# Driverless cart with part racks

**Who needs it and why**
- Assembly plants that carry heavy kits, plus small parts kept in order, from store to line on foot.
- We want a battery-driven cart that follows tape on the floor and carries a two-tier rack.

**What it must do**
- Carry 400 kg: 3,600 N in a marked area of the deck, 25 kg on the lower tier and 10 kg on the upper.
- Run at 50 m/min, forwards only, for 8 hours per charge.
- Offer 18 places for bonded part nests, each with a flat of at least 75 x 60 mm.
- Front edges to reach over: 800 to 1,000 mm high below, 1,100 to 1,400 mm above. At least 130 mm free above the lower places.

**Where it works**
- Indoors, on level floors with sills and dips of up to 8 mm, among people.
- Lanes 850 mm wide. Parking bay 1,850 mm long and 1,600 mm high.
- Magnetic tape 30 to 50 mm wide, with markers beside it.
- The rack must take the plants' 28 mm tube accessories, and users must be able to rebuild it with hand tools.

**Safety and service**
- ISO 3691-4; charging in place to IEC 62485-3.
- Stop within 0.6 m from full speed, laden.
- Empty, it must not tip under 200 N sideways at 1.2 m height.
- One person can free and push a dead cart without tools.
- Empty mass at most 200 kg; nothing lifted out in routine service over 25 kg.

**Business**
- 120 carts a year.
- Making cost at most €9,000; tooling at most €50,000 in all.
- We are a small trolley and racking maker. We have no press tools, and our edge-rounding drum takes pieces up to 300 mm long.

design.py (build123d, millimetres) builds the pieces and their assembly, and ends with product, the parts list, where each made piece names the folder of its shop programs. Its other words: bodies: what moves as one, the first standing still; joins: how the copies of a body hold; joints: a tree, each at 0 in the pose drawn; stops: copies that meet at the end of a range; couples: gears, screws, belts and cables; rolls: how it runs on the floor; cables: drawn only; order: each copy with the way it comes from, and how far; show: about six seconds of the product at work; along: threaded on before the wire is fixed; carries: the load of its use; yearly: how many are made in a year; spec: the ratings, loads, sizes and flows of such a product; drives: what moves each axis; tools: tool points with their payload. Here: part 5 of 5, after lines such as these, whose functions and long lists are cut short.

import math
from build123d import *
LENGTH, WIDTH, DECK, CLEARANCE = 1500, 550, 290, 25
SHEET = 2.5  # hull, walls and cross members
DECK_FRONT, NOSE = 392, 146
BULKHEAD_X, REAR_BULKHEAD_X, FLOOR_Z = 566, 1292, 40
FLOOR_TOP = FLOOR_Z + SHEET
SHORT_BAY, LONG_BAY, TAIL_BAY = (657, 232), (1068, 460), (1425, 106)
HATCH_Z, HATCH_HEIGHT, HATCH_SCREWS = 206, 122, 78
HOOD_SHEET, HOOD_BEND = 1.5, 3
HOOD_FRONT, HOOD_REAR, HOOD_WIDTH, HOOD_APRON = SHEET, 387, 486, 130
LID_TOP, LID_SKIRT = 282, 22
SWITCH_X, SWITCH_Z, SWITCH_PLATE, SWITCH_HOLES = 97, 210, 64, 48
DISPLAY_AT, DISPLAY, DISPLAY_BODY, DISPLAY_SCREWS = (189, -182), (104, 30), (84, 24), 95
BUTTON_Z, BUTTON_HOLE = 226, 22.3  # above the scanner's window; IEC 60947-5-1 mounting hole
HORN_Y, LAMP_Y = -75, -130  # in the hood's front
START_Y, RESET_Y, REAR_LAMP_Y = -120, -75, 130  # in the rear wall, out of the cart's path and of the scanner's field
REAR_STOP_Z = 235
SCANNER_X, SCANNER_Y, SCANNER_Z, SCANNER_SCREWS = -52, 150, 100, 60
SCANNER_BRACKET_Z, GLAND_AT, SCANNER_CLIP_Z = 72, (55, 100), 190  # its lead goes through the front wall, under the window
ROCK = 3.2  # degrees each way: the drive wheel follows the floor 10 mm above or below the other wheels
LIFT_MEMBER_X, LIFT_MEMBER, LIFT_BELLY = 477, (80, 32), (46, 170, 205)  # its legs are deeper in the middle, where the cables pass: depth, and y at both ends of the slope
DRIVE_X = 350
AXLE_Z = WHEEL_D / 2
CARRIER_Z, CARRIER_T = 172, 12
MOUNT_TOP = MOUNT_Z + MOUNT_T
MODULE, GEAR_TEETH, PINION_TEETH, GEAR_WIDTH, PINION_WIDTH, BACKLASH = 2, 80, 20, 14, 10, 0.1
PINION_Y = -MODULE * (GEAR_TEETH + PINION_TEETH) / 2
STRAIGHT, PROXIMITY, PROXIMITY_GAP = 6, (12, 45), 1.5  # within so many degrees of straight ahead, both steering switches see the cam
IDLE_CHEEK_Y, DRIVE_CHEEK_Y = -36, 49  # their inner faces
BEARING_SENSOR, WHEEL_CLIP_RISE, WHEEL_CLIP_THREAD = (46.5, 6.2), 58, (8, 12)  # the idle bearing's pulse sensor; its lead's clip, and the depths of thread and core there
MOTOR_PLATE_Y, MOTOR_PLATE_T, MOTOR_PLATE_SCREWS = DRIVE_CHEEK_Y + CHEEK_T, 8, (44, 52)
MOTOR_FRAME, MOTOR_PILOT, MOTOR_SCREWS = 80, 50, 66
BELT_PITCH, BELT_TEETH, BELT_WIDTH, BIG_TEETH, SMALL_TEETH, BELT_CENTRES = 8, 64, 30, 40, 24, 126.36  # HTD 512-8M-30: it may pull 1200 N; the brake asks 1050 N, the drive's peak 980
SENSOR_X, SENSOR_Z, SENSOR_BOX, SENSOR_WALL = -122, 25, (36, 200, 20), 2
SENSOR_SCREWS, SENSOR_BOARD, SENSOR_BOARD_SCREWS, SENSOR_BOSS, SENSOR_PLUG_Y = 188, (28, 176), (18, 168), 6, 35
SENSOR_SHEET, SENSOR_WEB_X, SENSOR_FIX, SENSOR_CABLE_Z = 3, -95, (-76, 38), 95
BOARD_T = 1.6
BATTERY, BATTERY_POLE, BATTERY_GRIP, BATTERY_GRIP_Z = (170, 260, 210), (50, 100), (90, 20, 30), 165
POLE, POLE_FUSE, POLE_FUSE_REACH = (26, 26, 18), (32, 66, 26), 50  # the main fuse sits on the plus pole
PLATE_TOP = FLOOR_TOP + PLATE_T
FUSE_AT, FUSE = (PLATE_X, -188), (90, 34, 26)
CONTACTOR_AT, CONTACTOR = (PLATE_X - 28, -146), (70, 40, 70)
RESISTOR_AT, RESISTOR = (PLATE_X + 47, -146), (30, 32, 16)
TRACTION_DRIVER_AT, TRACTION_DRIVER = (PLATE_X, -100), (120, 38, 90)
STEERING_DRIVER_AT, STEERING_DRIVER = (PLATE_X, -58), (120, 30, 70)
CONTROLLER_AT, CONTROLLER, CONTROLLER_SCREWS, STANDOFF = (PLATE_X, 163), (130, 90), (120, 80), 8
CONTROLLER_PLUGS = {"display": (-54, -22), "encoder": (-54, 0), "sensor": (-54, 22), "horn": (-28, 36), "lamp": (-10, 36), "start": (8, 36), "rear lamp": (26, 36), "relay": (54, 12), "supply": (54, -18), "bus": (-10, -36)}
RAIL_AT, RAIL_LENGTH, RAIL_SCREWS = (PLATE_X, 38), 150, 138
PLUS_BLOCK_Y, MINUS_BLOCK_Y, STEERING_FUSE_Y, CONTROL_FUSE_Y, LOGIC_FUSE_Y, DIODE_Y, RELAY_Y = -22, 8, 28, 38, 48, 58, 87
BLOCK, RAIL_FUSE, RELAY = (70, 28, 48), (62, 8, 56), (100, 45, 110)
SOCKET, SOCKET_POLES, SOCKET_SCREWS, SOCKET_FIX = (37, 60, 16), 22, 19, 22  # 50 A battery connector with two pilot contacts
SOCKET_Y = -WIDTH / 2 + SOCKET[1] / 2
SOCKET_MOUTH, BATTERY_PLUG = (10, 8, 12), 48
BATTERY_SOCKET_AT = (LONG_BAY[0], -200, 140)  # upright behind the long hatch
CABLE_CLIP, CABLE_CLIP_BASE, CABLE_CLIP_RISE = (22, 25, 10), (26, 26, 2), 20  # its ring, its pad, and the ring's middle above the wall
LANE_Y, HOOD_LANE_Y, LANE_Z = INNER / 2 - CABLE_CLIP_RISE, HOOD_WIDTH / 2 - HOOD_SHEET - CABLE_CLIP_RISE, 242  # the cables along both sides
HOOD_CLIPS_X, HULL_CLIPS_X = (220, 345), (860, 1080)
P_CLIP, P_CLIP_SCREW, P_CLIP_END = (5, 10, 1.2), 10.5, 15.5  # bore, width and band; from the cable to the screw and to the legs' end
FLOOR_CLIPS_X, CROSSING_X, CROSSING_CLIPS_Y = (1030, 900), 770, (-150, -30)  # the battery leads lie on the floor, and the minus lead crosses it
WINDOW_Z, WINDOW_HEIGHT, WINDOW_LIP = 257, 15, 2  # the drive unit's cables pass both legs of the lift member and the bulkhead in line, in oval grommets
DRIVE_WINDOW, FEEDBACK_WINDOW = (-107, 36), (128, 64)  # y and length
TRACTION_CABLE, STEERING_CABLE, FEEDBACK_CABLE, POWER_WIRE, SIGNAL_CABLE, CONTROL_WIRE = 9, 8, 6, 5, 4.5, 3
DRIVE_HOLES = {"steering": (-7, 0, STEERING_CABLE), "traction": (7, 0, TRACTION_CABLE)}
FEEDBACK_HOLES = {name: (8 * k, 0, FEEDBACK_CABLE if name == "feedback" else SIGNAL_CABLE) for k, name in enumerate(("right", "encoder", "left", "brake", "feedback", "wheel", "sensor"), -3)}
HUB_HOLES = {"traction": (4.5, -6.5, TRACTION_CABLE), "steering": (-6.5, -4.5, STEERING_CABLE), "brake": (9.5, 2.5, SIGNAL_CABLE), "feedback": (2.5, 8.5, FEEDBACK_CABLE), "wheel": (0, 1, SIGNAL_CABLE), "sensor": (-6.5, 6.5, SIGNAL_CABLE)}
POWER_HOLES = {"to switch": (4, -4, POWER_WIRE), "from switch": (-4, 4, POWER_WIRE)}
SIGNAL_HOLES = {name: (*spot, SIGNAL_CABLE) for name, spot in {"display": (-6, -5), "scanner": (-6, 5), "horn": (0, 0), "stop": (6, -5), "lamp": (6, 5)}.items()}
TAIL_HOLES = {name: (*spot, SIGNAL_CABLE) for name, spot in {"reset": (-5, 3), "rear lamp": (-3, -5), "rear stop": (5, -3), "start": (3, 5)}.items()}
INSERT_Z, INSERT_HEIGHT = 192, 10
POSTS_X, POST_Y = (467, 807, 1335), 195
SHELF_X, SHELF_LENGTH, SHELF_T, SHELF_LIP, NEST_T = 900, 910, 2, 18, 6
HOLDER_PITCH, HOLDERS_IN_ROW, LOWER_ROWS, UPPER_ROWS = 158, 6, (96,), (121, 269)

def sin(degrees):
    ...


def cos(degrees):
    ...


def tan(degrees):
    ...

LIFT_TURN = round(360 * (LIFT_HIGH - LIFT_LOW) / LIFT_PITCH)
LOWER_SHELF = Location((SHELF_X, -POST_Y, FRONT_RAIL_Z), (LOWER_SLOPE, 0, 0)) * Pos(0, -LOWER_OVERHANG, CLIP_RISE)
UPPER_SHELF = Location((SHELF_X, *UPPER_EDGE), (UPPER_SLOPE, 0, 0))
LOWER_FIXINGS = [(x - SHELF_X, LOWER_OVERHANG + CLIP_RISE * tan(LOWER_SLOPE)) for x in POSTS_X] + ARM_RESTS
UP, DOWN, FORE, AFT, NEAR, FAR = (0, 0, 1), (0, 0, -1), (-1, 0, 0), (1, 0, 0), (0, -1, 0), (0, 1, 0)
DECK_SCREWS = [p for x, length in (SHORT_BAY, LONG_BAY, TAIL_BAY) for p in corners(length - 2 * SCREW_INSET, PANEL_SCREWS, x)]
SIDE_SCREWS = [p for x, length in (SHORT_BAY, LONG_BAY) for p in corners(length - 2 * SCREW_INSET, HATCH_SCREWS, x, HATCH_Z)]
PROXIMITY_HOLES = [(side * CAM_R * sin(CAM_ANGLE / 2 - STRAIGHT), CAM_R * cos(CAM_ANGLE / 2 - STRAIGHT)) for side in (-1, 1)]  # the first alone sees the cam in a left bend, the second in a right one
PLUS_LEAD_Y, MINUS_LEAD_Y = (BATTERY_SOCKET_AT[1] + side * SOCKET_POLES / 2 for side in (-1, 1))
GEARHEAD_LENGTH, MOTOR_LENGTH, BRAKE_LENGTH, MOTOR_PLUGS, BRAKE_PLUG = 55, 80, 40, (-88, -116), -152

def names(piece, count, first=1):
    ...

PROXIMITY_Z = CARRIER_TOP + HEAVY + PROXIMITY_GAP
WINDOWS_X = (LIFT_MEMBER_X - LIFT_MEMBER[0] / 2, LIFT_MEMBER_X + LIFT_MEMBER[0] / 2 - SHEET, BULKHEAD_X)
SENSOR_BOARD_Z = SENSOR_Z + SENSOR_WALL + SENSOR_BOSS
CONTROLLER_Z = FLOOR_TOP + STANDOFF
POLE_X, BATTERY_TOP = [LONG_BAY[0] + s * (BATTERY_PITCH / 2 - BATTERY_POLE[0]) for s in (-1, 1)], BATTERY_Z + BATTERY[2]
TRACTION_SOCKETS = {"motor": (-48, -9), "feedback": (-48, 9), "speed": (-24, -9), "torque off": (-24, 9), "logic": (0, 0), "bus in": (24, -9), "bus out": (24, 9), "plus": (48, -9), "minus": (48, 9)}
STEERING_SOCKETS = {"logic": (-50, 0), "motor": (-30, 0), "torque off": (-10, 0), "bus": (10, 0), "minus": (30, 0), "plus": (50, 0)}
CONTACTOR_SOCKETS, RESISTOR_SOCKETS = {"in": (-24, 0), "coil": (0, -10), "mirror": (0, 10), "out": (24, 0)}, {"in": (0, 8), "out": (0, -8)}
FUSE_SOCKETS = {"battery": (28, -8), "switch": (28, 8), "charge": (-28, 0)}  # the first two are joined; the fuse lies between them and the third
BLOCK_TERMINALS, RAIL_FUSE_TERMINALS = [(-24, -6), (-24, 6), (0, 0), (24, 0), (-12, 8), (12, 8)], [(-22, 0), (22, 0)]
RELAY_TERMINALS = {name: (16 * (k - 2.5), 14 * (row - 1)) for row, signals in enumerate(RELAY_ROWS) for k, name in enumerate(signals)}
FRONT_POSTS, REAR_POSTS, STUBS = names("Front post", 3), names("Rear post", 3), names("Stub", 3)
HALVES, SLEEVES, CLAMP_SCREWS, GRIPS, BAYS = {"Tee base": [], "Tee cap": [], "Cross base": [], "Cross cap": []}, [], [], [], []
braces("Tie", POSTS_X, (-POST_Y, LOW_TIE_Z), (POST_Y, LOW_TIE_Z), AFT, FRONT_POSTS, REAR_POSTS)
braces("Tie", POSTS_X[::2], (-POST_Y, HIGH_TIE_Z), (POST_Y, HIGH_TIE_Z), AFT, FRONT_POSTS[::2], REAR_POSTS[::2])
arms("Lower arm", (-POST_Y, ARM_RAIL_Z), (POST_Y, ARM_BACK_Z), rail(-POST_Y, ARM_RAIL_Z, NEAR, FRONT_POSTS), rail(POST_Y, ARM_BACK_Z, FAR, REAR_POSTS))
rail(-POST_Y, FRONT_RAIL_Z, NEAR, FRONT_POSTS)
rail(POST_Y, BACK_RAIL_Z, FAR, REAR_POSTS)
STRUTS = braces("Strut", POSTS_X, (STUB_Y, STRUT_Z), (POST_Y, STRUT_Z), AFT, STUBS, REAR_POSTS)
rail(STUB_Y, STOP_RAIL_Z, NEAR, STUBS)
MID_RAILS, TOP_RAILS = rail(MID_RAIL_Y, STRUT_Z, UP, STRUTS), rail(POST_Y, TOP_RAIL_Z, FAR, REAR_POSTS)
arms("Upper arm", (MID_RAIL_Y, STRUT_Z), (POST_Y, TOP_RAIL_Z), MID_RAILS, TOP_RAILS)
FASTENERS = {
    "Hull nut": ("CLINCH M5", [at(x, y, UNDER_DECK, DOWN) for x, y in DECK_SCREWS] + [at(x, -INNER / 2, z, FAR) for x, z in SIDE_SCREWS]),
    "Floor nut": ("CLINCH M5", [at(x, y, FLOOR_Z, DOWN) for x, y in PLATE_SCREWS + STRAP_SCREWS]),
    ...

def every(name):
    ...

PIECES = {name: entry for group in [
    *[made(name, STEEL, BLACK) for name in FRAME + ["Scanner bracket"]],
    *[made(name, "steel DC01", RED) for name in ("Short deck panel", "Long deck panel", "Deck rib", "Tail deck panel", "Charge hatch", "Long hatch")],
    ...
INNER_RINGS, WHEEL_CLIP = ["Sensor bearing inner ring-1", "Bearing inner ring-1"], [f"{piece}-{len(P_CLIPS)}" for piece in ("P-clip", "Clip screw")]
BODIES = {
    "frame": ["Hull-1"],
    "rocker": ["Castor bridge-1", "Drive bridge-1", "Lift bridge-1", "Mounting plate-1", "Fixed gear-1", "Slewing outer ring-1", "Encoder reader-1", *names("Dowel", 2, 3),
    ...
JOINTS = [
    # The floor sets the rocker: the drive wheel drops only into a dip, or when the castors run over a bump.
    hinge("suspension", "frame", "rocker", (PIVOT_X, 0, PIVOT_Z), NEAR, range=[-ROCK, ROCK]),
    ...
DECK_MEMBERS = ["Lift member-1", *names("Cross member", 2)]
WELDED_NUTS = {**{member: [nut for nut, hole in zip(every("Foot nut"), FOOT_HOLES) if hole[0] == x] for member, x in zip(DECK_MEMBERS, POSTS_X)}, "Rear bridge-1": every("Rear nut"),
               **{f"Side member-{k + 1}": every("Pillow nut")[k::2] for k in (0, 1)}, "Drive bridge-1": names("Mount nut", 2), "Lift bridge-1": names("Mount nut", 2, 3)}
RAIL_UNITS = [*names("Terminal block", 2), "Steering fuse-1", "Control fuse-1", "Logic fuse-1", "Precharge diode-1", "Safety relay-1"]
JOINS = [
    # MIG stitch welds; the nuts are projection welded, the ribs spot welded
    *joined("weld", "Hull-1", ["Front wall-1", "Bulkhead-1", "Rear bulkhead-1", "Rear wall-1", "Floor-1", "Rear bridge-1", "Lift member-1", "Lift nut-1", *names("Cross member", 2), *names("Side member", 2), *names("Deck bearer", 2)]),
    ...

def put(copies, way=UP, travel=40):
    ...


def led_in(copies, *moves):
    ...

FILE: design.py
def group(name, first, *steps):
    return {"group": name, "steps": [{"put": [first] if isinstance(first, str) else first}, *steps]}


def bay_steps(spans, clamps, normal):
    """The bases go on the tubes that stand, the new tubes are laid in them, and the caps are screwed on."""
    back, steps = -Vector(normal), []
    for name, way, sleeves in spans:
        steps.append(group(name.lower(), name, put(sleeves[0], -way), put(sleeves[1], way)))
    firsts, seconds, screws = [h[0] for h, _ in clamps], [h[1] for h, _ in clamps], [k for _, numbers in clamps for k in numbers]
    laid = [put("@" + name.lower(), normal) for name, _, _ in spans]
    if spans[0][0] in STRUTS:  # the stubs come with the struts
        steps += [put(firsts[1::2], back), *laid, put(firsts[::2], back), put(STUBS, normal)]
    else:
        steps += [put(firsts, back), *laid]
    return [*steps, put(seconds, normal, 25), put([f"Clamp screw-{k}" for k in screws], normal, 35)]


def shelf_steps(tier, shelf, first, count, saddles, screws):
    """The holders and the saddles are screwed to the tray on the bench."""
    up = (shelf * Pos(0, 0, 1)).position - shelf.position
    units = [group(f"holder {k}", f"Holder-{k}", put(f"Pad-{k}", up), put(f"White block-{k}", up), put(f"Block screw-{k}", -up, 60)) for k in range(first, first + count)]
    return [*units, group(f"{tier} shelf", f"{tier} tray-1", put(f"{tier} board-1", up), put(saddles, -up), put(screws, up), *[put("@" + unit["group"], up) for unit in units],
                          put(names("Holder screw", count, first), up), put(names("Holder nut", count, first), -up, 15))], up


def with_nuts(sheet, side, *steps):
    return group(sheet.lower(), sheet, put(WELDED_NUTS[sheet], side), *steps)


LOWER_STEPS, LOWER_UP = shelf_steps("Lower", LOWER_SHELF, 1, HOLDERS_IN_ROW, names("Arm rest", 4), every("Shelf screw")[len(POSTS_X):len(LOWER_FIXINGS)])
UPPER_STEPS, _ = shelf_steps("Upper", UPPER_SHELF, HOLDERS_IN_ROW + 1, 2 * HOLDERS_IN_ROW, names("Tray rest", 3) + names("Rail clip", 3), every("Shelf screw")[len(LOWER_FIXINGS):])
PINION_SIDE = (cos(180 / PINION_TEETH), sin(180 / PINION_TEETH), 0)

# The coats are no steps here: clinch nuts go in, and frame, rocker, feet and ribs are welded, before the powder or zinc
ORDER = [
    {"put": ["Hull-1"]}, put(every("Hull nut")[:len(DECK_SCREWS)], DOWN, 300), led_in(every("Hull nut")[len(DECK_SCREWS):], (0, 15, 0), (0, 0, -260)),
    put("Lift nut-1"), *[step for member in DECK_MEMBERS for step in (with_nuts(member, DOWN), put("@" + member.lower(), DOWN, 300))],
    group("bulkhead", "Bulkhead-1", put("Socket bracket-1", AFT)), put("@bulkhead", DOWN, 300), put("Rear bulkhead-1", DOWN, 300), put(names("Deck bearer", 2), DOWN, 300),
    *[step for k, side in ((0, -1), (1, 1)) for step in (
        group(f"side member {k + 1}", f"Side member-{k + 1}", led_in(WELDED_NUTS[f"Side member-{k + 1}"], (0, 0, 5), (0, 40 * side, 0)), led_in(every("Member nut")[k::2], (0, 0, -5), (0, 40 * side, 0))),
        put(f"@side member {k + 1}", DOWN, 150))],
    with_nuts("Rear bridge-1", UP), put("@rear bridge-1", DOWN, 200), put("Rear wall-1", AFT),
    group("front wall", "Front wall-1", put(every("Bracket nut"), AFT)), put("@front wall", FORE), group("floor", "Floor-1", put(every("Floor nut") + every("Clip nut"), DOWN), put("Plug bracket-1"), put("Ballast plate-1", DOWN)), put("@floor", DOWN, 120),
    *[group(f"foot {k}", f"Foot plate-{k}", put(f"Foot socket-{k}")) for k in range(1, 7)],
    *[put(f"@foot {k}") for k in range(1, 7)], put(every("Foot bolt")),
    put(["Drive grommet-2", "Drive grommet-3", "Feedback grommet-2", "Feedback grommet-3", "Power grommet-1", "Signal grommet-1"], AFT, 10), put(["Drive grommet-1", "Feedback grommet-1", "Rear grommet-1"], FORE, 10),
    put("Scanner gland-1", FORE, 15), put("Gland nut-1", AFT, 15), put(["Battery socket-1", "Battery plug-1"], UP, 200), put(names("Socket screw", 2, 3), FORE),
    *[step for piece in ("P-clip", "Clip screw") for step in (put(names(piece, 4), UP, 260), led_in(names(piece, 3, 5), (0, 0, 20), (FLOOR_CLIPS_X[1] - CROSSING_X, 0, 0), (0, 0, 240)))],
    *[led_in(clip, (0, -70, 0), (LONG_BAY[0] - x, 0, 0), (0, 0, 80)) for clip, x in zip(names("Cable clip", 2, 5), HULL_CLIPS_X)],
    *[put([f"Rear bracket-{k}", f"Rear wheel-{k}"], DOWN, 200) for k in (1, 2)], put(every("Rear bolt"), DOWN),
    with_nuts("Drive bridge-1", UP), with_nuts("Lift bridge-1", UP),
    group("rocker", "Rocker arm-1", put("Castor bridge-1", FAR), put("@drive bridge-1", FAR), put("@lift bridge-1", FAR), put("Rocker arm-2", FAR),
          *[step for k, out, back in ((1, NEAR, FAR), (2, FAR, NEAR)) for step in (put(f"Pivot pin-{k}", out), put(f"Pin washer-{k}", back), put(f"Pin screw-{k}", back), put([f"Pillow block-{k}", f"Pillow ring-{k}"], out))],
          *[put(grub, Plane(place).z_dir, 25) for grub, place in zip(every("Grub screw"), FASTENERS["Grub screw"][1])],
          *[put([f"Castor plate-{k}", f"Castor fork-{k}", f"Castor wheel-{k}"], DOWN, 160) for k in (1, 2)], put(every("Castor bolt"), DOWN)),
    put("@rocker", DOWN, 260), put(names("Pillow washer", 4), DOWN), put(every("Pillow bolt"), DOWN),
    group("lift screw", "Lift screw-1", put("Lift seal-1", DOWN, 10), put(["Thrust shaft washer-1", "Thrust balls-1", "Thrust housing washer-1"], UP, 140), put("Lift washer-1", UP, 150)),
    put("@lift screw", DOWN, 330), put("Lift knob-1"), put("Knob pin-1", FAR, 25),
    group("turntable", "Mounting plate-1", put(names("Dowel", 2, 3)), put(["Slewing outer ring-1", "Slewing inner ring-1"], DOWN), put("Fixed gear-1", DOWN), put(every("Gear screw")), put(every("Outer ring screw"), DOWN),
          put(names("Buffer", 2), DOWN), put(every("Buffer screw"), DOWN), put("Steering hub-1", DOWN, 60), put("Hub grommet-1", UP, 50), put("Encoder ring-1"), put("Encoder set screw-1", FORE, 15), put("Encoder reader-1"), put(every("Reader screw")),
          put(names("Steering switch", 2)), put(names("Steering switch nut", 2)), put(names("Steering switch nut", 2, 3), DOWN)),
    put("@turntable", DOWN, 260), put(every("Mount bolt"), DOWN),
    group("carrier", "Carrier plate-1", put("Stop pin-1"), put(["Steering motor-1", "Steering shaft-1"], DOWN), put(every("Steering motor screw")), put("Steering key-1", PINION_SIDE, 8), put("Pinion-1"), put("Set screw-1", PINION_SIDE, 15),
          put(["Pinion guard-1", "Steering cam-1"]), put(every("Guard screw") + every("Cam screw"))),
    put("@carrier", DOWN, 200), put(every("Inner ring screw"), DOWN),
    group("guide sensor", "Sensor housing-1", put("Sensor board-1"), put(every("Sensor board screw")), put("Sensor bracket-1"), put(every("Sensor housing screw")), put("Sensor grommet-1", UP, 10), put("Sensor grommet-2", AFT, 10)),
    put("@guide sensor", DOWN, 180), put(every("Sensor bracket screw"), DOWN),
    group("idle cheek", "Cheek-1", *[put(piece, FAR) for piece in WHEEL_CLIP]),
    group("wheel set", "Axle-1", put("Wheel key-1", AFT), put("Drive wheel-1", NEAR, 80), put("Axle spacer-1", NEAR),
          put(["Sensor bearing inner ring-1", "Sensor bearing outer ring-1"], NEAR, 80), put("@idle cheek", NEAR, 80), put(["Bearing inner ring-1", "Bearing outer ring-1"], FAR, 90), put("Cheek-2", FAR, 90), put(names("Dowel", 2)),
          put("Tension block-1", FAR), put(every("Tension block screw"), FAR),
          put("Motor plate-1", FAR, 60), put(names("Motor plate washer", 4), FAR), put(every("Motor plate screw"), FAR), put(["Traction gearhead-1", "Traction motor-1", "Traction brake-1", "Traction shaft-1"], NEAR, 60), put(every("Traction motor screw"), FAR),
          put(["Pulley key-1", "Motor key-1"], AFT, 10), put(["Wheel pulley-1", "Motor pulley-1"], FAR, 55), led_in(["Set screw-2", "Set screw-3"], (42, 0, 0), (0, 0, 100)),
          {"put": ["Belt-1"], "in_place": "wound"},  # the endless belt is slipped over the wheel pulley with the motor slid in
          put("Tension screw-1", FORE, 50), put("Belt guard-1", FAR, 60), put(every("Belt guard screw"), FAR, 60)),
    put("@wheel set", DOWN, 200), put(every("Cheek screw"), DOWN),
    group("electrics", "Electrical plate-1", put([*names("Standoff", 4), *every("Device nut")], DOWN), put(["Traction driver-1", "Steering driver-1", "Contactor-1", "Precharge resistor-1", "Charge fuse-1", "DIN rail-1"]), put(every("Device screw")),
          put("Controller board-1"), put(every("Controller screw")), put(RAIL_UNITS)),
    put("@electrics", UP, 260), put(every("Plate screw"), UP, 260),
    put("Charge socket-1", NEAR, 60), put(names("Socket screw", 2), UP, 25),
    group("hood", "Hood-1", put([*names("Clinch nut", 2), *every("Apron nut"), "Cable clip-7"], AFT), put(names("Clinch nut", 2, 3) + names("Cable clip", 2, 3), NEAR), put(names("Cable clip", 2), FAR),
          put(["Stop button-1", "Stop mushroom-1"], FORE), put(["Horn-1", "Signal lamp-1"], FORE), put(["Stop contacts-1", *names("Contact block", 2)], AFT, 14)),
    put("@hood", UP, 180), put(names("Hood screw", 4)), put(names("Hood screw", 2, 5), FORE), led_in("Main switch body-1", (0, 18, 0), (0, 0, 120)), put("Main switch front-1", NEAR), put(every("Switch screw"), NEAR),
    put(["Stop button-2", "Stop mushroom-2"], AFT), put(["Start button-1", "Reset button-1", "Signal lamp-2"], AFT), led_in(["Stop contacts-2", *names("Contact block", 3, 3)], (-50, 0, 0), (0, 0, 90)),
    group("scanner", "Scanner bracket-1", put(["Scanner body-1", "Scanner optics-1"]), put(every("Scanner screw"), DOWN)), put("@scanner", FORE), put(every("Bracket screw"), FORE, 10),
    group("battery tray", "Battery tray-1", put("Foam strip-1", AFT), put("Foam strip-2", FORE)), put("@battery tray", UP, 260),
    group("battery", "Battery-1", put("Foam strip-3", AFT)), put("@battery", UP, 260), put("Battery-2", UP, 260),
    *[step for k in (1, 2) for step in (group(f"strap {k}", f"Battery strap-{k}", *[put(strip, way, 30) for strip, way in zip(names("Foam strip", 3, 3 * k + 1), (DOWN, FAR, NEAR))]), put(f"@strap {k}", UP, 260))], put(every("Strap screw")), put("Main fuse-1", UP, 50),
    group("lid", "Lid-1", put(every("Display nut"), DOWN), put("Display-1"), put(every("Display screw"))), put("@lid"), put(names("Lid screw", 2), FORE), put(names("Lid screw", 2, 3), FAR, 12),
    group("long deck panel", "Long deck panel-1", put(names("Deck rib", 2), DOWN)), put("@long deck panel"), put(["Short deck panel-1", "Tail deck panel-1"]), put(names("Cover screw", len(DECK_SCREWS))),
    put(["Charge hatch-1", "Long hatch-1"], NEAR), put(names("Cover screw", len(SIDE_SCREWS), len(DECK_SCREWS) + 1), NEAR),
    put(FRONT_POSTS + REAR_POSTS, UP, 100), put(every("Foot set screw"), FAR),
    *[step for bay in BAYS[:7] for step in bay_steps(*bay)], put(names("Post cap", 3)),
    *LOWER_STEPS, put("@Lower shelf", LOWER_UP), put(names("Shelf screw", len(POSTS_X)), LOWER_UP), put(names("Saddle cap", 4), -LOWER_UP), put(names("Saddle screw", 8), -LOWER_UP),
    *[step for bay in BAYS[7:] for step in bay_steps(*bay)], put(names("Tube plug", 6)), put(names("Tube plug", 3, 7), DOWN),
    *UPPER_STEPS, put("@Upper shelf", UP), led_in(names("Saddle cap", 3, 5), (0, 0, -60), (0, -300, 0)), put(names("Saddle cap", 3, 8), DOWN), put(names("Saddle screw", 12, 9), DOWN),
]


# Cables
def cable(d, colour, *way):
    """A cable along straight runs, with a bend of 3.3 diameters at each corner. A corner is (x, y, z) on the frame, or (x, y, z, body)."""
    points, bodies = [Vector(*p[:3]) for p in way], [p[3] if len(p) > 3 else "frame" for p in way]
    runs = [(b - a).normalized() for a, b in zip(points, points[1:])]
    through = [(bodies[0], points[0], runs[0])]
    for body, point, before, after in zip(bodies[1:], points[1:], runs, runs[1:]):
        lead = 3.3 * d * tan(before.get_angle(after) / 2)
        through += [(body, point - before * lead, before), (body, point + after * lead, after)] if lead > 0.5 else [(body, point, before)]
    through.append((bodies[-1], points[-1], runs[-1]))
    return {"d": d, "finish": f"{colour} rubber", "through": [[body, [round(v, 2) for v in point], [round(v, 3) for v in run]] for body, point, run in through]}


def terminal(centre, size, spot, rise=8):
    return centre[0] + spot[0], centre[1] + spot[1], PLATE_TOP + size[2] + rise


def on_rail(y, size, spot):
    return terminal((RAIL_AT[0], y), size, spot, 0)


def down_to(end, z):
    return [(*end[:2], z), end]


def jumper(d, colour, start, end, z):
    return cable(d, colour, start, (*start[:2], z), *down_to(end, z))


def carried(*points):
    return [(DRIVE_X + x, y, z, "carrier") for x, y, z in points]


def round_the_loop(name, start, end, z):
    """From start on the rocker round a free loop under the lid, straight through the three grommets, and at the height z to its terminal."""
    window, holes = (DRIVE_WINDOW, DRIVE_HOLES) if name in DRIVE_HOLES else (FEEDBACK_WINDOW, FEEDBACK_HOLES)
    lane, (reach, aside, level) = window[0] + holes[name][0], LOOPS[name]
    loop = [start, (*start[:2], level), *([(reach, aside, level)] if aside else []), (reach, lane, WINDOW_Z)]
    return [*[(DRIVE_X + u, v, w, "rocker") for u, v, w in loop], *[(x, lane, WINDOW_Z) for x in (WINDOWS_X[0] - WINDOW_LIP, WINDOWS_X[1], BULKHEAD_X, end[0])], (end[0], lane, WINDOW_Z - 45), *down_to(end, z)]

def up_the_hub(name, end, z):
    """From under the carrier through the hub's grommet, and round its loop, which takes up steering and rocking."""
    x, y, _ = HUB_HOLES[name]
    return [*carried((x, y, UNDER_CARRIER), (x, y, INSERT_Z + INSERT_HEIGHT)), *round_the_loop(name, (x, y, MOUNT_TOP + 8), end, z)]


def on_floor(y, *way):
    """From the battery socket down into the clips on the floor, and on along way."""
    x, _, z = BATTERY_SOCKET_AT
    return [(x, y, z - SOCKET[1] / 2), (x, y, FLOOR_LEAD_Z), *way]


def from_plug(y, pole):
    """From the battery plug up and over to the end of a pole or of its fuse."""
    x, _, z = BATTERY_SOCKET_AT
    return [(x, y, z + SOCKET[1] / 2 + BATTERY_PLUG), (x, y, pole[2]), (pole[0], y + 28, pole[2]), pole]


def along_side(side, hole, start, behind):
    """From x = start through the clips in the hood, out to the hull's side, through the bulkhead, and on to x = behind."""
    dy, dz, _ = hole
    return [(x, side * y + dy, LANE_Z + dz) for x, y in ((start, HOOD_LANE_Y), (DECK_FRONT, HOOD_LANE_Y), (LIFT_MEMBER_X, LANE_Y), (behind, LANE_Y))]


def from_front(name, y, lane, end, z):
    """From a unit in the hood's front, across at x = lane, and along the far side."""
    hole = SIGNAL_HOLES[name]
    return [(HOOD_FRONT + HOOD_SHEET + 44, y, BUTTON_Z), (lane, y, BUTTON_Z), (lane, HOOD_LANE_Y - 60, LANE_Z + hole[1]), *along_side(1, hole, lane, end[0]), *down_to(end, z)]


def from_rear(name, y, lane, end, z):
    """From a unit in the rear wall, across at x = lane, and along the far side through the rear bulkhead and the clips."""
    dy, dz, _ = TAIL_HOLES[name]
    return [(LENGTH - SHEET - 44, y, REAR_STOP_Z), (lane, y, REAR_STOP_Z), *[(x, LANE_Y + dy, LANE_Z + dz) for x in (lane, end[0])], *down_to(end, z)]


def from_switch(name, x, end, z):
    """From the back of the main switch along the near side."""
    hole = POWER_HOLES[name]
    rise = LANE_Z + hole[1]
    return [(x, SWITCH_BACK, SWITCH_Z), (x, SWITCH_BACK + 20, SWITCH_Z), (x + 30, SWITCH_BACK + 20, rise), *along_side(-1, hole, HOOD_CLIPS_X[0] - 30, end[0]), *down_to(end, z)]


def beside(end, dy):
    """A second lead on the same terminal."""
    return end[0], end[1] + dy, end[2]


# Each loop about the steering axis: its foremost x, the y at which it gets there, and the height at which it sets out.
LOOPS = {"traction": (-70, -40, 260), "steering": (-105, -25, 254), "right": (30, PROXIMITY_HOLES[1][1], WINDOW_Z), "encoder": (0, None, WINDOW_Z), "left": (PROXIMITY_HOLES[0][0], None, WINDOW_Z),
         "brake": (-85, 50, 268), "feedback": (-95, 46, 261), "wheel": (-104, 26, 262), "sensor": (-113, 36, 252)}
FLOOR_LEAD_Z, WHEEL_LEAD_Y = FLOOR_TOP + P_CLIP[2] + P_CLIP[0] / 2, IDLE_CHEEK_Y + P_CLIP[2] + P_CLIP[0] / 2
UNDER_CARRIER = CARRIER_Z - 14
TRACTION_PORT = {name: terminal(TRACTION_DRIVER_AT, TRACTION_DRIVER, spot) for name, spot in TRACTION_SOCKETS.items()}
STEERING_PORT = {name: terminal(STEERING_DRIVER_AT, STEERING_DRIVER, spot) for name, spot in STEERING_SOCKETS.items()}
CONTACTOR_PORT = {name: terminal(CONTACTOR_AT, CONTACTOR, spot) for name, spot in CONTACTOR_SOCKETS.items()}
RESISTOR_PORT = {name: terminal(RESISTOR_AT, RESISTOR, spot) for name, spot in RESISTOR_SOCKETS.items()}
FUSE_PORT = {name: terminal(FUSE_AT, FUSE, spot) for name, spot in FUSE_SOCKETS.items()}
BOARD_PORT = {name: (CONTROLLER_AT[0] + x, CONTROLLER_AT[1] + y, CONTROLLER_Z + BOARD_T) for name, (x, y) in CONTROLLER_PLUGS.items()}
PLUS, MINUS = ([on_rail(y, BLOCK, spot) for spot in BLOCK_TERMINALS] for y in (PLUS_BLOCK_Y, MINUS_BLOCK_Y))
STEERING_FUSE, CONTROL_FUSE, LOGIC_FUSE, DIODE = ([on_rail(y, RAIL_FUSE, spot) for spot in RAIL_FUSE_TERMINALS] for y in (STEERING_FUSE_Y, CONTROL_FUSE_Y, LOGIC_FUSE_Y, DIODE_Y))
RELAY_PORT = {name: on_rail(RELAY_Y, RELAY, spot) for name, spot in RELAY_TERMINALS.items()}
POLE_Y, POLE_Z = BATTERY_POLE[1], BATTERY_TOP + POLE[2] / 2
SCANNER_LANE_X = HOOD_FRONT + HOOD_SHEET + CABLE_CLIP_RISE
SWITCH_BACK, SOCKET_BACK = -HOOD_WIDTH / 2 + HOOD_SHEET + 48, SOCKET_Y + SOCKET[1] / 2
PLUG_Y, PLUG_Z = [MOTOR_PLATE_Y + z for z in (*MOTOR_PLUGS, BRAKE_PLUG)], AXLE_Z + MOTOR_FRAME / 2 + 14
CHARGE_PORT = {name: (SHORT_BAY[0] + side * SOCKET_POLES / 2, SOCKET_BACK, HATCH_Z) for name, side in (("plus", -1), ("pilot", 0), ("minus", 1))}

# Rails:
#   24 V battery, two 12 V 70 Ah in series, 50 A peak: main fuse on the plus pole, battery plug in both leads, main switch, plus block, all in 6 mm2. The charge socket branches off ahead of the switch, behind a 30 A fuse.
#   24 V drives, behind the contactor: traction driver (20 A, 40 A peak) in 6 mm2, and behind its own 10 A fuse the steering driver (5 A, 10 A peak) in 1.5 mm2. Only their power stages hang on it.
#   24 V logic, ahead of the contactor and behind the 2 A fuse, in 1.5 mm2: both drivers' logic with the motors' encoder and Hall sensors (0.35 A), alive as long as the main switch is on.
#   24 V control, behind the 5 A fuse, in 1.5 mm2: the controller with both lamps and the horn, and the safety relay with scanner, steering switches, sensor bearing, brake (0.7 A), contactor coil and precharge (1.1 A).
#   5 V, 1 A, from the controller's converter: guide sensor, steering encoder, display.
# Traction motor: phases (3 x 2.5 mm2) and encoder from the traction driver. Steering motor: phases (3 x 1.5 mm2) and Hall signals in one hybrid cable from the steering driver.
# Guide sensor, display and both drivers share the controller's CAN bus. Steering encoder (SSI), start button, lamps and horn: the controller.
# Into the safety relay: both stop buttons, the scanner and both steering switches in two channels each, the reset button, the charge socket's pilot contacts, the contactor's mirror contact,
#   the speeds of the traction encoder and of the axle's sensor bearing, and the controller's three requests (run, left field, right field), each 24 V when it asks.
# Out of it, each on a lead of its own: two-channel safe torque off to each driver, both poles of the brake, the contactor's coil, and through the diode the precharge resistor.
#   Stop button, charger plugged in, or fault: torque, brake and contactor drop at once. Only the reset button re-arms the relay, and only if the mirror contact shows the contactor open; the resistor then charges the power stages before it closes.
#   Scanner's warning field: the relay passes it to the controller, which slows to 0.3 m/s. Protective field: the controller brakes on a ramp that the relay watches, then torque and brake drop; the contactor stays in.
#   Full speed with the straight field only while both steering switches see the cam. With one alone, the relay takes that side's field and limits the speed to 0.3 m/s; the controller's request can only bring this forward.
#   Faults: neither switch on, a request for the other side, or motor and axle at different speeds (the belt).
CABLES = [
    cable(POWER_WIRE, "black", (POLE_X[0] + POLE[0] / 2, POLE_Y, POLE_Z), (POLE_X[1] - POLE[0] / 2, POLE_Y, POLE_Z)),
    cable(POWER_WIRE, "red", *from_plug(PLUS_LEAD_Y, (POLE_X[1], -POLE_Y - POLE_FUSE_REACH, POLE_Z))),
    cable(POWER_WIRE, "black", *from_plug(MINUS_LEAD_Y, (POLE_X[0], -POLE_Y - POLE[1] / 2, POLE_Z))),
    cable(POWER_WIRE, "red", *on_floor(PLUS_LEAD_Y, (CROSSING_X - 25, PLUS_LEAD_Y, FLOOR_LEAD_Z), (CROSSING_X - 25, PLUS_LEAD_Y, 110), *down_to(FUSE_PORT["battery"], 110))),
    cable(POWER_WIRE, "black", *on_floor(MINUS_LEAD_Y, *[(CROSSING_X, y, FLOOR_LEAD_Z) for y in (MINUS_LEAD_Y, MINUS_BLOCK_Y)], (CROSSING_X, MINUS_BLOCK_Y, 130), *down_to(MINUS[3], 130))),
    cable(POWER_WIRE, "red", *from_switch("to switch", SWITCH_X - 14, FUSE_PORT["switch"], 175)),
    cable(POWER_WIRE, "red", *from_switch("from switch", SWITCH_X + 14, PLUS[0], 180)),
    cable(POWER_WIRE, "red", CHARGE_PORT["plus"], beside(CHARGE_PORT["plus"], 25), *down_to(FUSE_PORT["charge"], 100)),
    cable(POWER_WIRE, "black", CHARGE_PORT["minus"], beside(CHARGE_PORT["minus"], 25), *down_to(MINUS[2], 135)),
    cable(SIGNAL_CABLE, "yellow", CHARGE_PORT["pilot"], beside(CHARGE_PORT["pilot"], 25), *down_to(RELAY_PORT["charge"], 215)),
    jumper(POWER_WIRE, "red", PLUS[1], CONTACTOR_PORT["in"], 205),
    jumper(POWER_WIRE, "red", CONTACTOR_PORT["out"], TRACTION_PORT["plus"], 160),
    jumper(POWER_WIRE, "black", MINUS[5], TRACTION_PORT["minus"], 160),
    jumper(CONTROL_WIRE, "red", beside(CONTACTOR_PORT["out"], 5), STEERING_FUSE[0], 180),
    jumper(CONTROL_WIRE, "red", STEERING_FUSE[1], STEERING_PORT["plus"], 135),
    jumper(CONTROL_WIRE, "black", MINUS[0], STEERING_PORT["minus"], 135),
    jumper(CONTROL_WIRE, "red", PLUS[3], CONTROL_FUSE[0], 140),
    jumper(CONTROL_WIRE, "red", PLUS[4], LOGIC_FUSE[0], 125),
    jumper(CONTROL_WIRE, "red", LOGIC_FUSE[1], TRACTION_PORT["logic"], 170),
    jumper(CONTROL_WIRE, "red", beside(TRACTION_PORT["logic"], 4), STEERING_PORT["logic"], 175),
    jumper(CONTROL_WIRE, "red", CONTROL_FUSE[1], RELAY_PORT["plus"], 185),
    jumper(CONTROL_WIRE, "black", MINUS[4], RELAY_PORT["minus"], 165),
    jumper(CONTROL_WIRE, "red", beside(CONTROL_FUSE[1], 2), BOARD_PORT["supply"], 185),
    jumper(CONTROL_WIRE, "black", MINUS[1], beside(BOARD_PORT["supply"], -5), 175),
    jumper(SIGNAL_CABLE, "grey", BOARD_PORT["relay"], RELAY_PORT["controller"], 170),
    jumper(SIGNAL_CABLE, "yellow", RELAY_PORT["coil"], CONTACTOR_PORT["coil"], 230),
    jumper(SIGNAL_CABLE, "yellow", RELAY_PORT["mirror"], CONTACTOR_PORT["mirror"], 190),
    jumper(CONTROL_WIRE, "red", RELAY_PORT["precharge"], DIODE[0], 200),
    jumper(CONTROL_WIRE, "red", DIODE[1], RESISTOR_PORT["in"], 195),
    jumper(CONTROL_WIRE, "red", RESISTOR_PORT["out"], beside(CONTACTOR_PORT["out"], -5), 135),
    jumper(SIGNAL_CABLE, "yellow", RELAY_PORT["traction torque off"], TRACTION_PORT["torque off"], 185),
    jumper(SIGNAL_CABLE, "yellow", RELAY_PORT["steering torque off"], STEERING_PORT["torque off"], 170),
    jumper(SIGNAL_CABLE, "yellow", RELAY_PORT["speed"], TRACTION_PORT["speed"], 185),
    jumper(SIGNAL_CABLE, "violet", BOARD_PORT["bus"], TRACTION_PORT["bus in"], 180),
    jumper(SIGNAL_CABLE, "violet", TRACTION_PORT["bus out"], STEERING_PORT["bus"], 160),
    cable(TRACTION_CABLE, "orange", *carried((BELT_CENTRES, PLUG_Y[0], PLUG_Z), (BELT_CENTRES, PLUG_Y[0], UNDER_CARRIER + 1)), *up_the_hub("traction", TRACTION_PORT["motor"], 190)),
    cable(FEEDBACK_CABLE, "green", *carried((BELT_CENTRES, PLUG_Y[1], PLUG_Z), (BELT_CENTRES, PLUG_Y[1], 151), (86, 8, 145), (56, 9, UNDER_CARRIER)), *up_the_hub("feedback", TRACTION_PORT["feedback"], 185)),
    cable(SIGNAL_CABLE, "yellow", *carried((BELT_CENTRES, PLUG_Y[2], PLUG_Z), (BELT_CENTRES, PLUG_Y[2], 166), (70, 2, 166)), *up_the_hub("brake", RELAY_PORT["brake"], 175)),
    cable(STEERING_CABLE, "orange", *carried((-44, PINION_Y, CARRIER_Z - 105), (-71, PINION_Y, CARRIER_Z - 105), (-71, PINION_Y, UNDER_CARRIER), (-71, -4.5, UNDER_CARRIER)), *up_the_hub("steering", STEERING_PORT["motor"], 150)),
    cable(SIGNAL_CABLE, "violet", *carried((SENSOR_X, SENSOR_PLUG_Y, SENSOR_BOARD_Z + BOARD_T), (SENSOR_X, SENSOR_PLUG_Y, SENSOR_CABLE_Z), (-74, SENSOR_PLUG_Y, SENSOR_CABLE_Z), (-74, SENSOR_PLUG_Y, 130), (-74, 6.5, UNDER_CARRIER)),
          *up_the_hub("sensor", BOARD_PORT["sensor"], 150)),
    cable(SIGNAL_CABLE, "yellow", *carried((0, WHEEL_LEAD_Y, AXLE_Z + BEARING_SENSOR[0] / 2), (0, WHEEL_LEAD_Y, UNDER_CARRIER)), *up_the_hub("wheel", RELAY_PORT["wheel"], 175)),
    cable(SIGNAL_CABLE, "grey", *round_the_loop("encoder", (0, 50, MOUNT_TOP + 10), BOARD_PORT["encoder"], 110)),
    *[cable(SIGNAL_CABLE, "yellow", *round_the_loop(side, (*hole, PROXIMITY_Z + PROXIMITY[1]), RELAY_PORT[side], 175)) for side, hole in zip(("left", "right"), PROXIMITY_HOLES)],
    cable(SIGNAL_CABLE, "yellow", (SCANNER_X, SCANNER_Y - 56, SCANNER_Z + 30), (SCANNER_X, GLAND_AT[0], SCANNER_Z + 30), (SCANNER_X, *GLAND_AT), (SCANNER_LANE_X, *GLAND_AT), (SCANNER_LANE_X, GLAND_AT[0], LANE_Z + SIGNAL_HOLES["scanner"][1]),
          *along_side(1, SIGNAL_HOLES["scanner"], SCANNER_LANE_X, RELAY_PORT["scanner"][0]), *down_to(RELAY_PORT["scanner"], 165)),
    cable(SIGNAL_CABLE, "yellow", *from_front("stop", 0, 70, RELAY_PORT["stop"], 165)),
    cable(SIGNAL_CABLE, "grey", *from_front("horn", HORN_Y, 80, BOARD_PORT["horn"], 100)),
    cable(SIGNAL_CABLE, "grey", *from_front("lamp", LAMP_Y, 90, BOARD_PORT["lamp"], 100)),
    cable(SIGNAL_CABLE, "violet", (*DISPLAY_AT, LID_TOP - 22), (*DISPLAY_AT, LANE_Z), *along_side(1, SIGNAL_HOLES["display"], DISPLAY_AT[0], BOARD_PORT["display"][0]), *down_to(BOARD_PORT["display"], 120)),
    cable(SIGNAL_CABLE, "yellow", *from_rear("rear stop", 0, 1420, RELAY_PORT["rear stop"], 165)),
    cable(SIGNAL_CABLE, "yellow", *from_rear("reset", RESET_Y, 1410, RELAY_PORT["reset"], 170)),
    cable(SIGNAL_CABLE, "grey", *from_rear("start", START_Y, 1400, BOARD_PORT["start"], 100)),
    cable(SIGNAL_CABLE, "grey", *from_rear("rear lamp", REAR_LAMP_Y, 1430, BOARD_PORT["rear lamp"], 100)),
]

product = {
    "name": "Tape-guided cart with a two-tier tube rack",
    "yearly": 120,
    "pieces": PIECES,
    "bodies": BODIES,
    "joins": JOINS,
    "joints": JOINTS,
    "stops": [{"joint": "suspension", "at": -ROCK, "between": ["Lift bridge-1", "Lift washer-1"]}, {"joint": "suspension", "at": ROCK, "between": ["Rocker arm-1", "Lift member-1"]},
              {"joint": "wheel lift", "at": 0, "between": ["Lift knob-1", "Lift nut-1"]}, {"joint": "wheel lift", "at": LIFT_TURN, "between": ["Lift washer-1", "Lift bridge-1"]}],
    "couples": [
        {"follows": "steering pinion", "drive": "steering", "ratio": GEAR_TEETH / PINION_TEETH, "between": ["Pinion-1", "Fixed gear-1"]},
        {"follows": "traction shaft", "drive": "drive wheel", "between": ["Motor pulley-1", "Wheel pulley-1"], "belt": "Belt-1"},
    ],
    "drives": [
        {"joint": "drive wheel", "by": ["Traction gearhead-1", "Traction shaft-1"], "rated": 25, "peak": 50, "speed": 637, "brake": True},
        {"joint": "steering", "by": ["Steering motor-1", "Steering shaft-1"], "rated": 20, "peak": 40, "speed": 90},
    ],
    "tools": [{"on": "Hull-1", "at": [SHELF_X, 0, DECK], "payload_kg": 400}],
    "rolls": {"along": FORE, "driven_by": "drive wheel",
              "wheels": [["drive wheel", "Drive wheel-1"], *[[f"{side} {joint}", f"{piece}-{k}"] for k, side in ((1, "left"), (2, "right")) for joint, piece in (("castor wheel", "Castor wheel"), ("rear wheel", "Rear wheel"))]]},
    "cables": CABLES,
    "order": ORDER,
    "show": [
        {"move": {"drive wheel": 540}, "seconds": 2},
        {"move": {"steering": 50, "left swivel": 61, "right swivel": 51}, "seconds": 1},
        {"move": {"steering": -50, "left swivel": -51, "right swivel": -61}, "seconds": 1.5},
        {"move": {"steering": 0, "left swivel": 0, "right swivel": 0}, "seconds": 1},
        {"move": {"drive wheel": 1080}, "seconds": 2},
    ],
    "carries": [{"on": ["Long deck panel-1"], "newtons": 3600}, {"on": ["Lower board-1"], "newtons": 250}, {"on": ["Upper board-1"], "newtons": 100}],
    "spec": {"grams": 165000, "volts": 24, "watts": 135, "run_hours": 8},
}
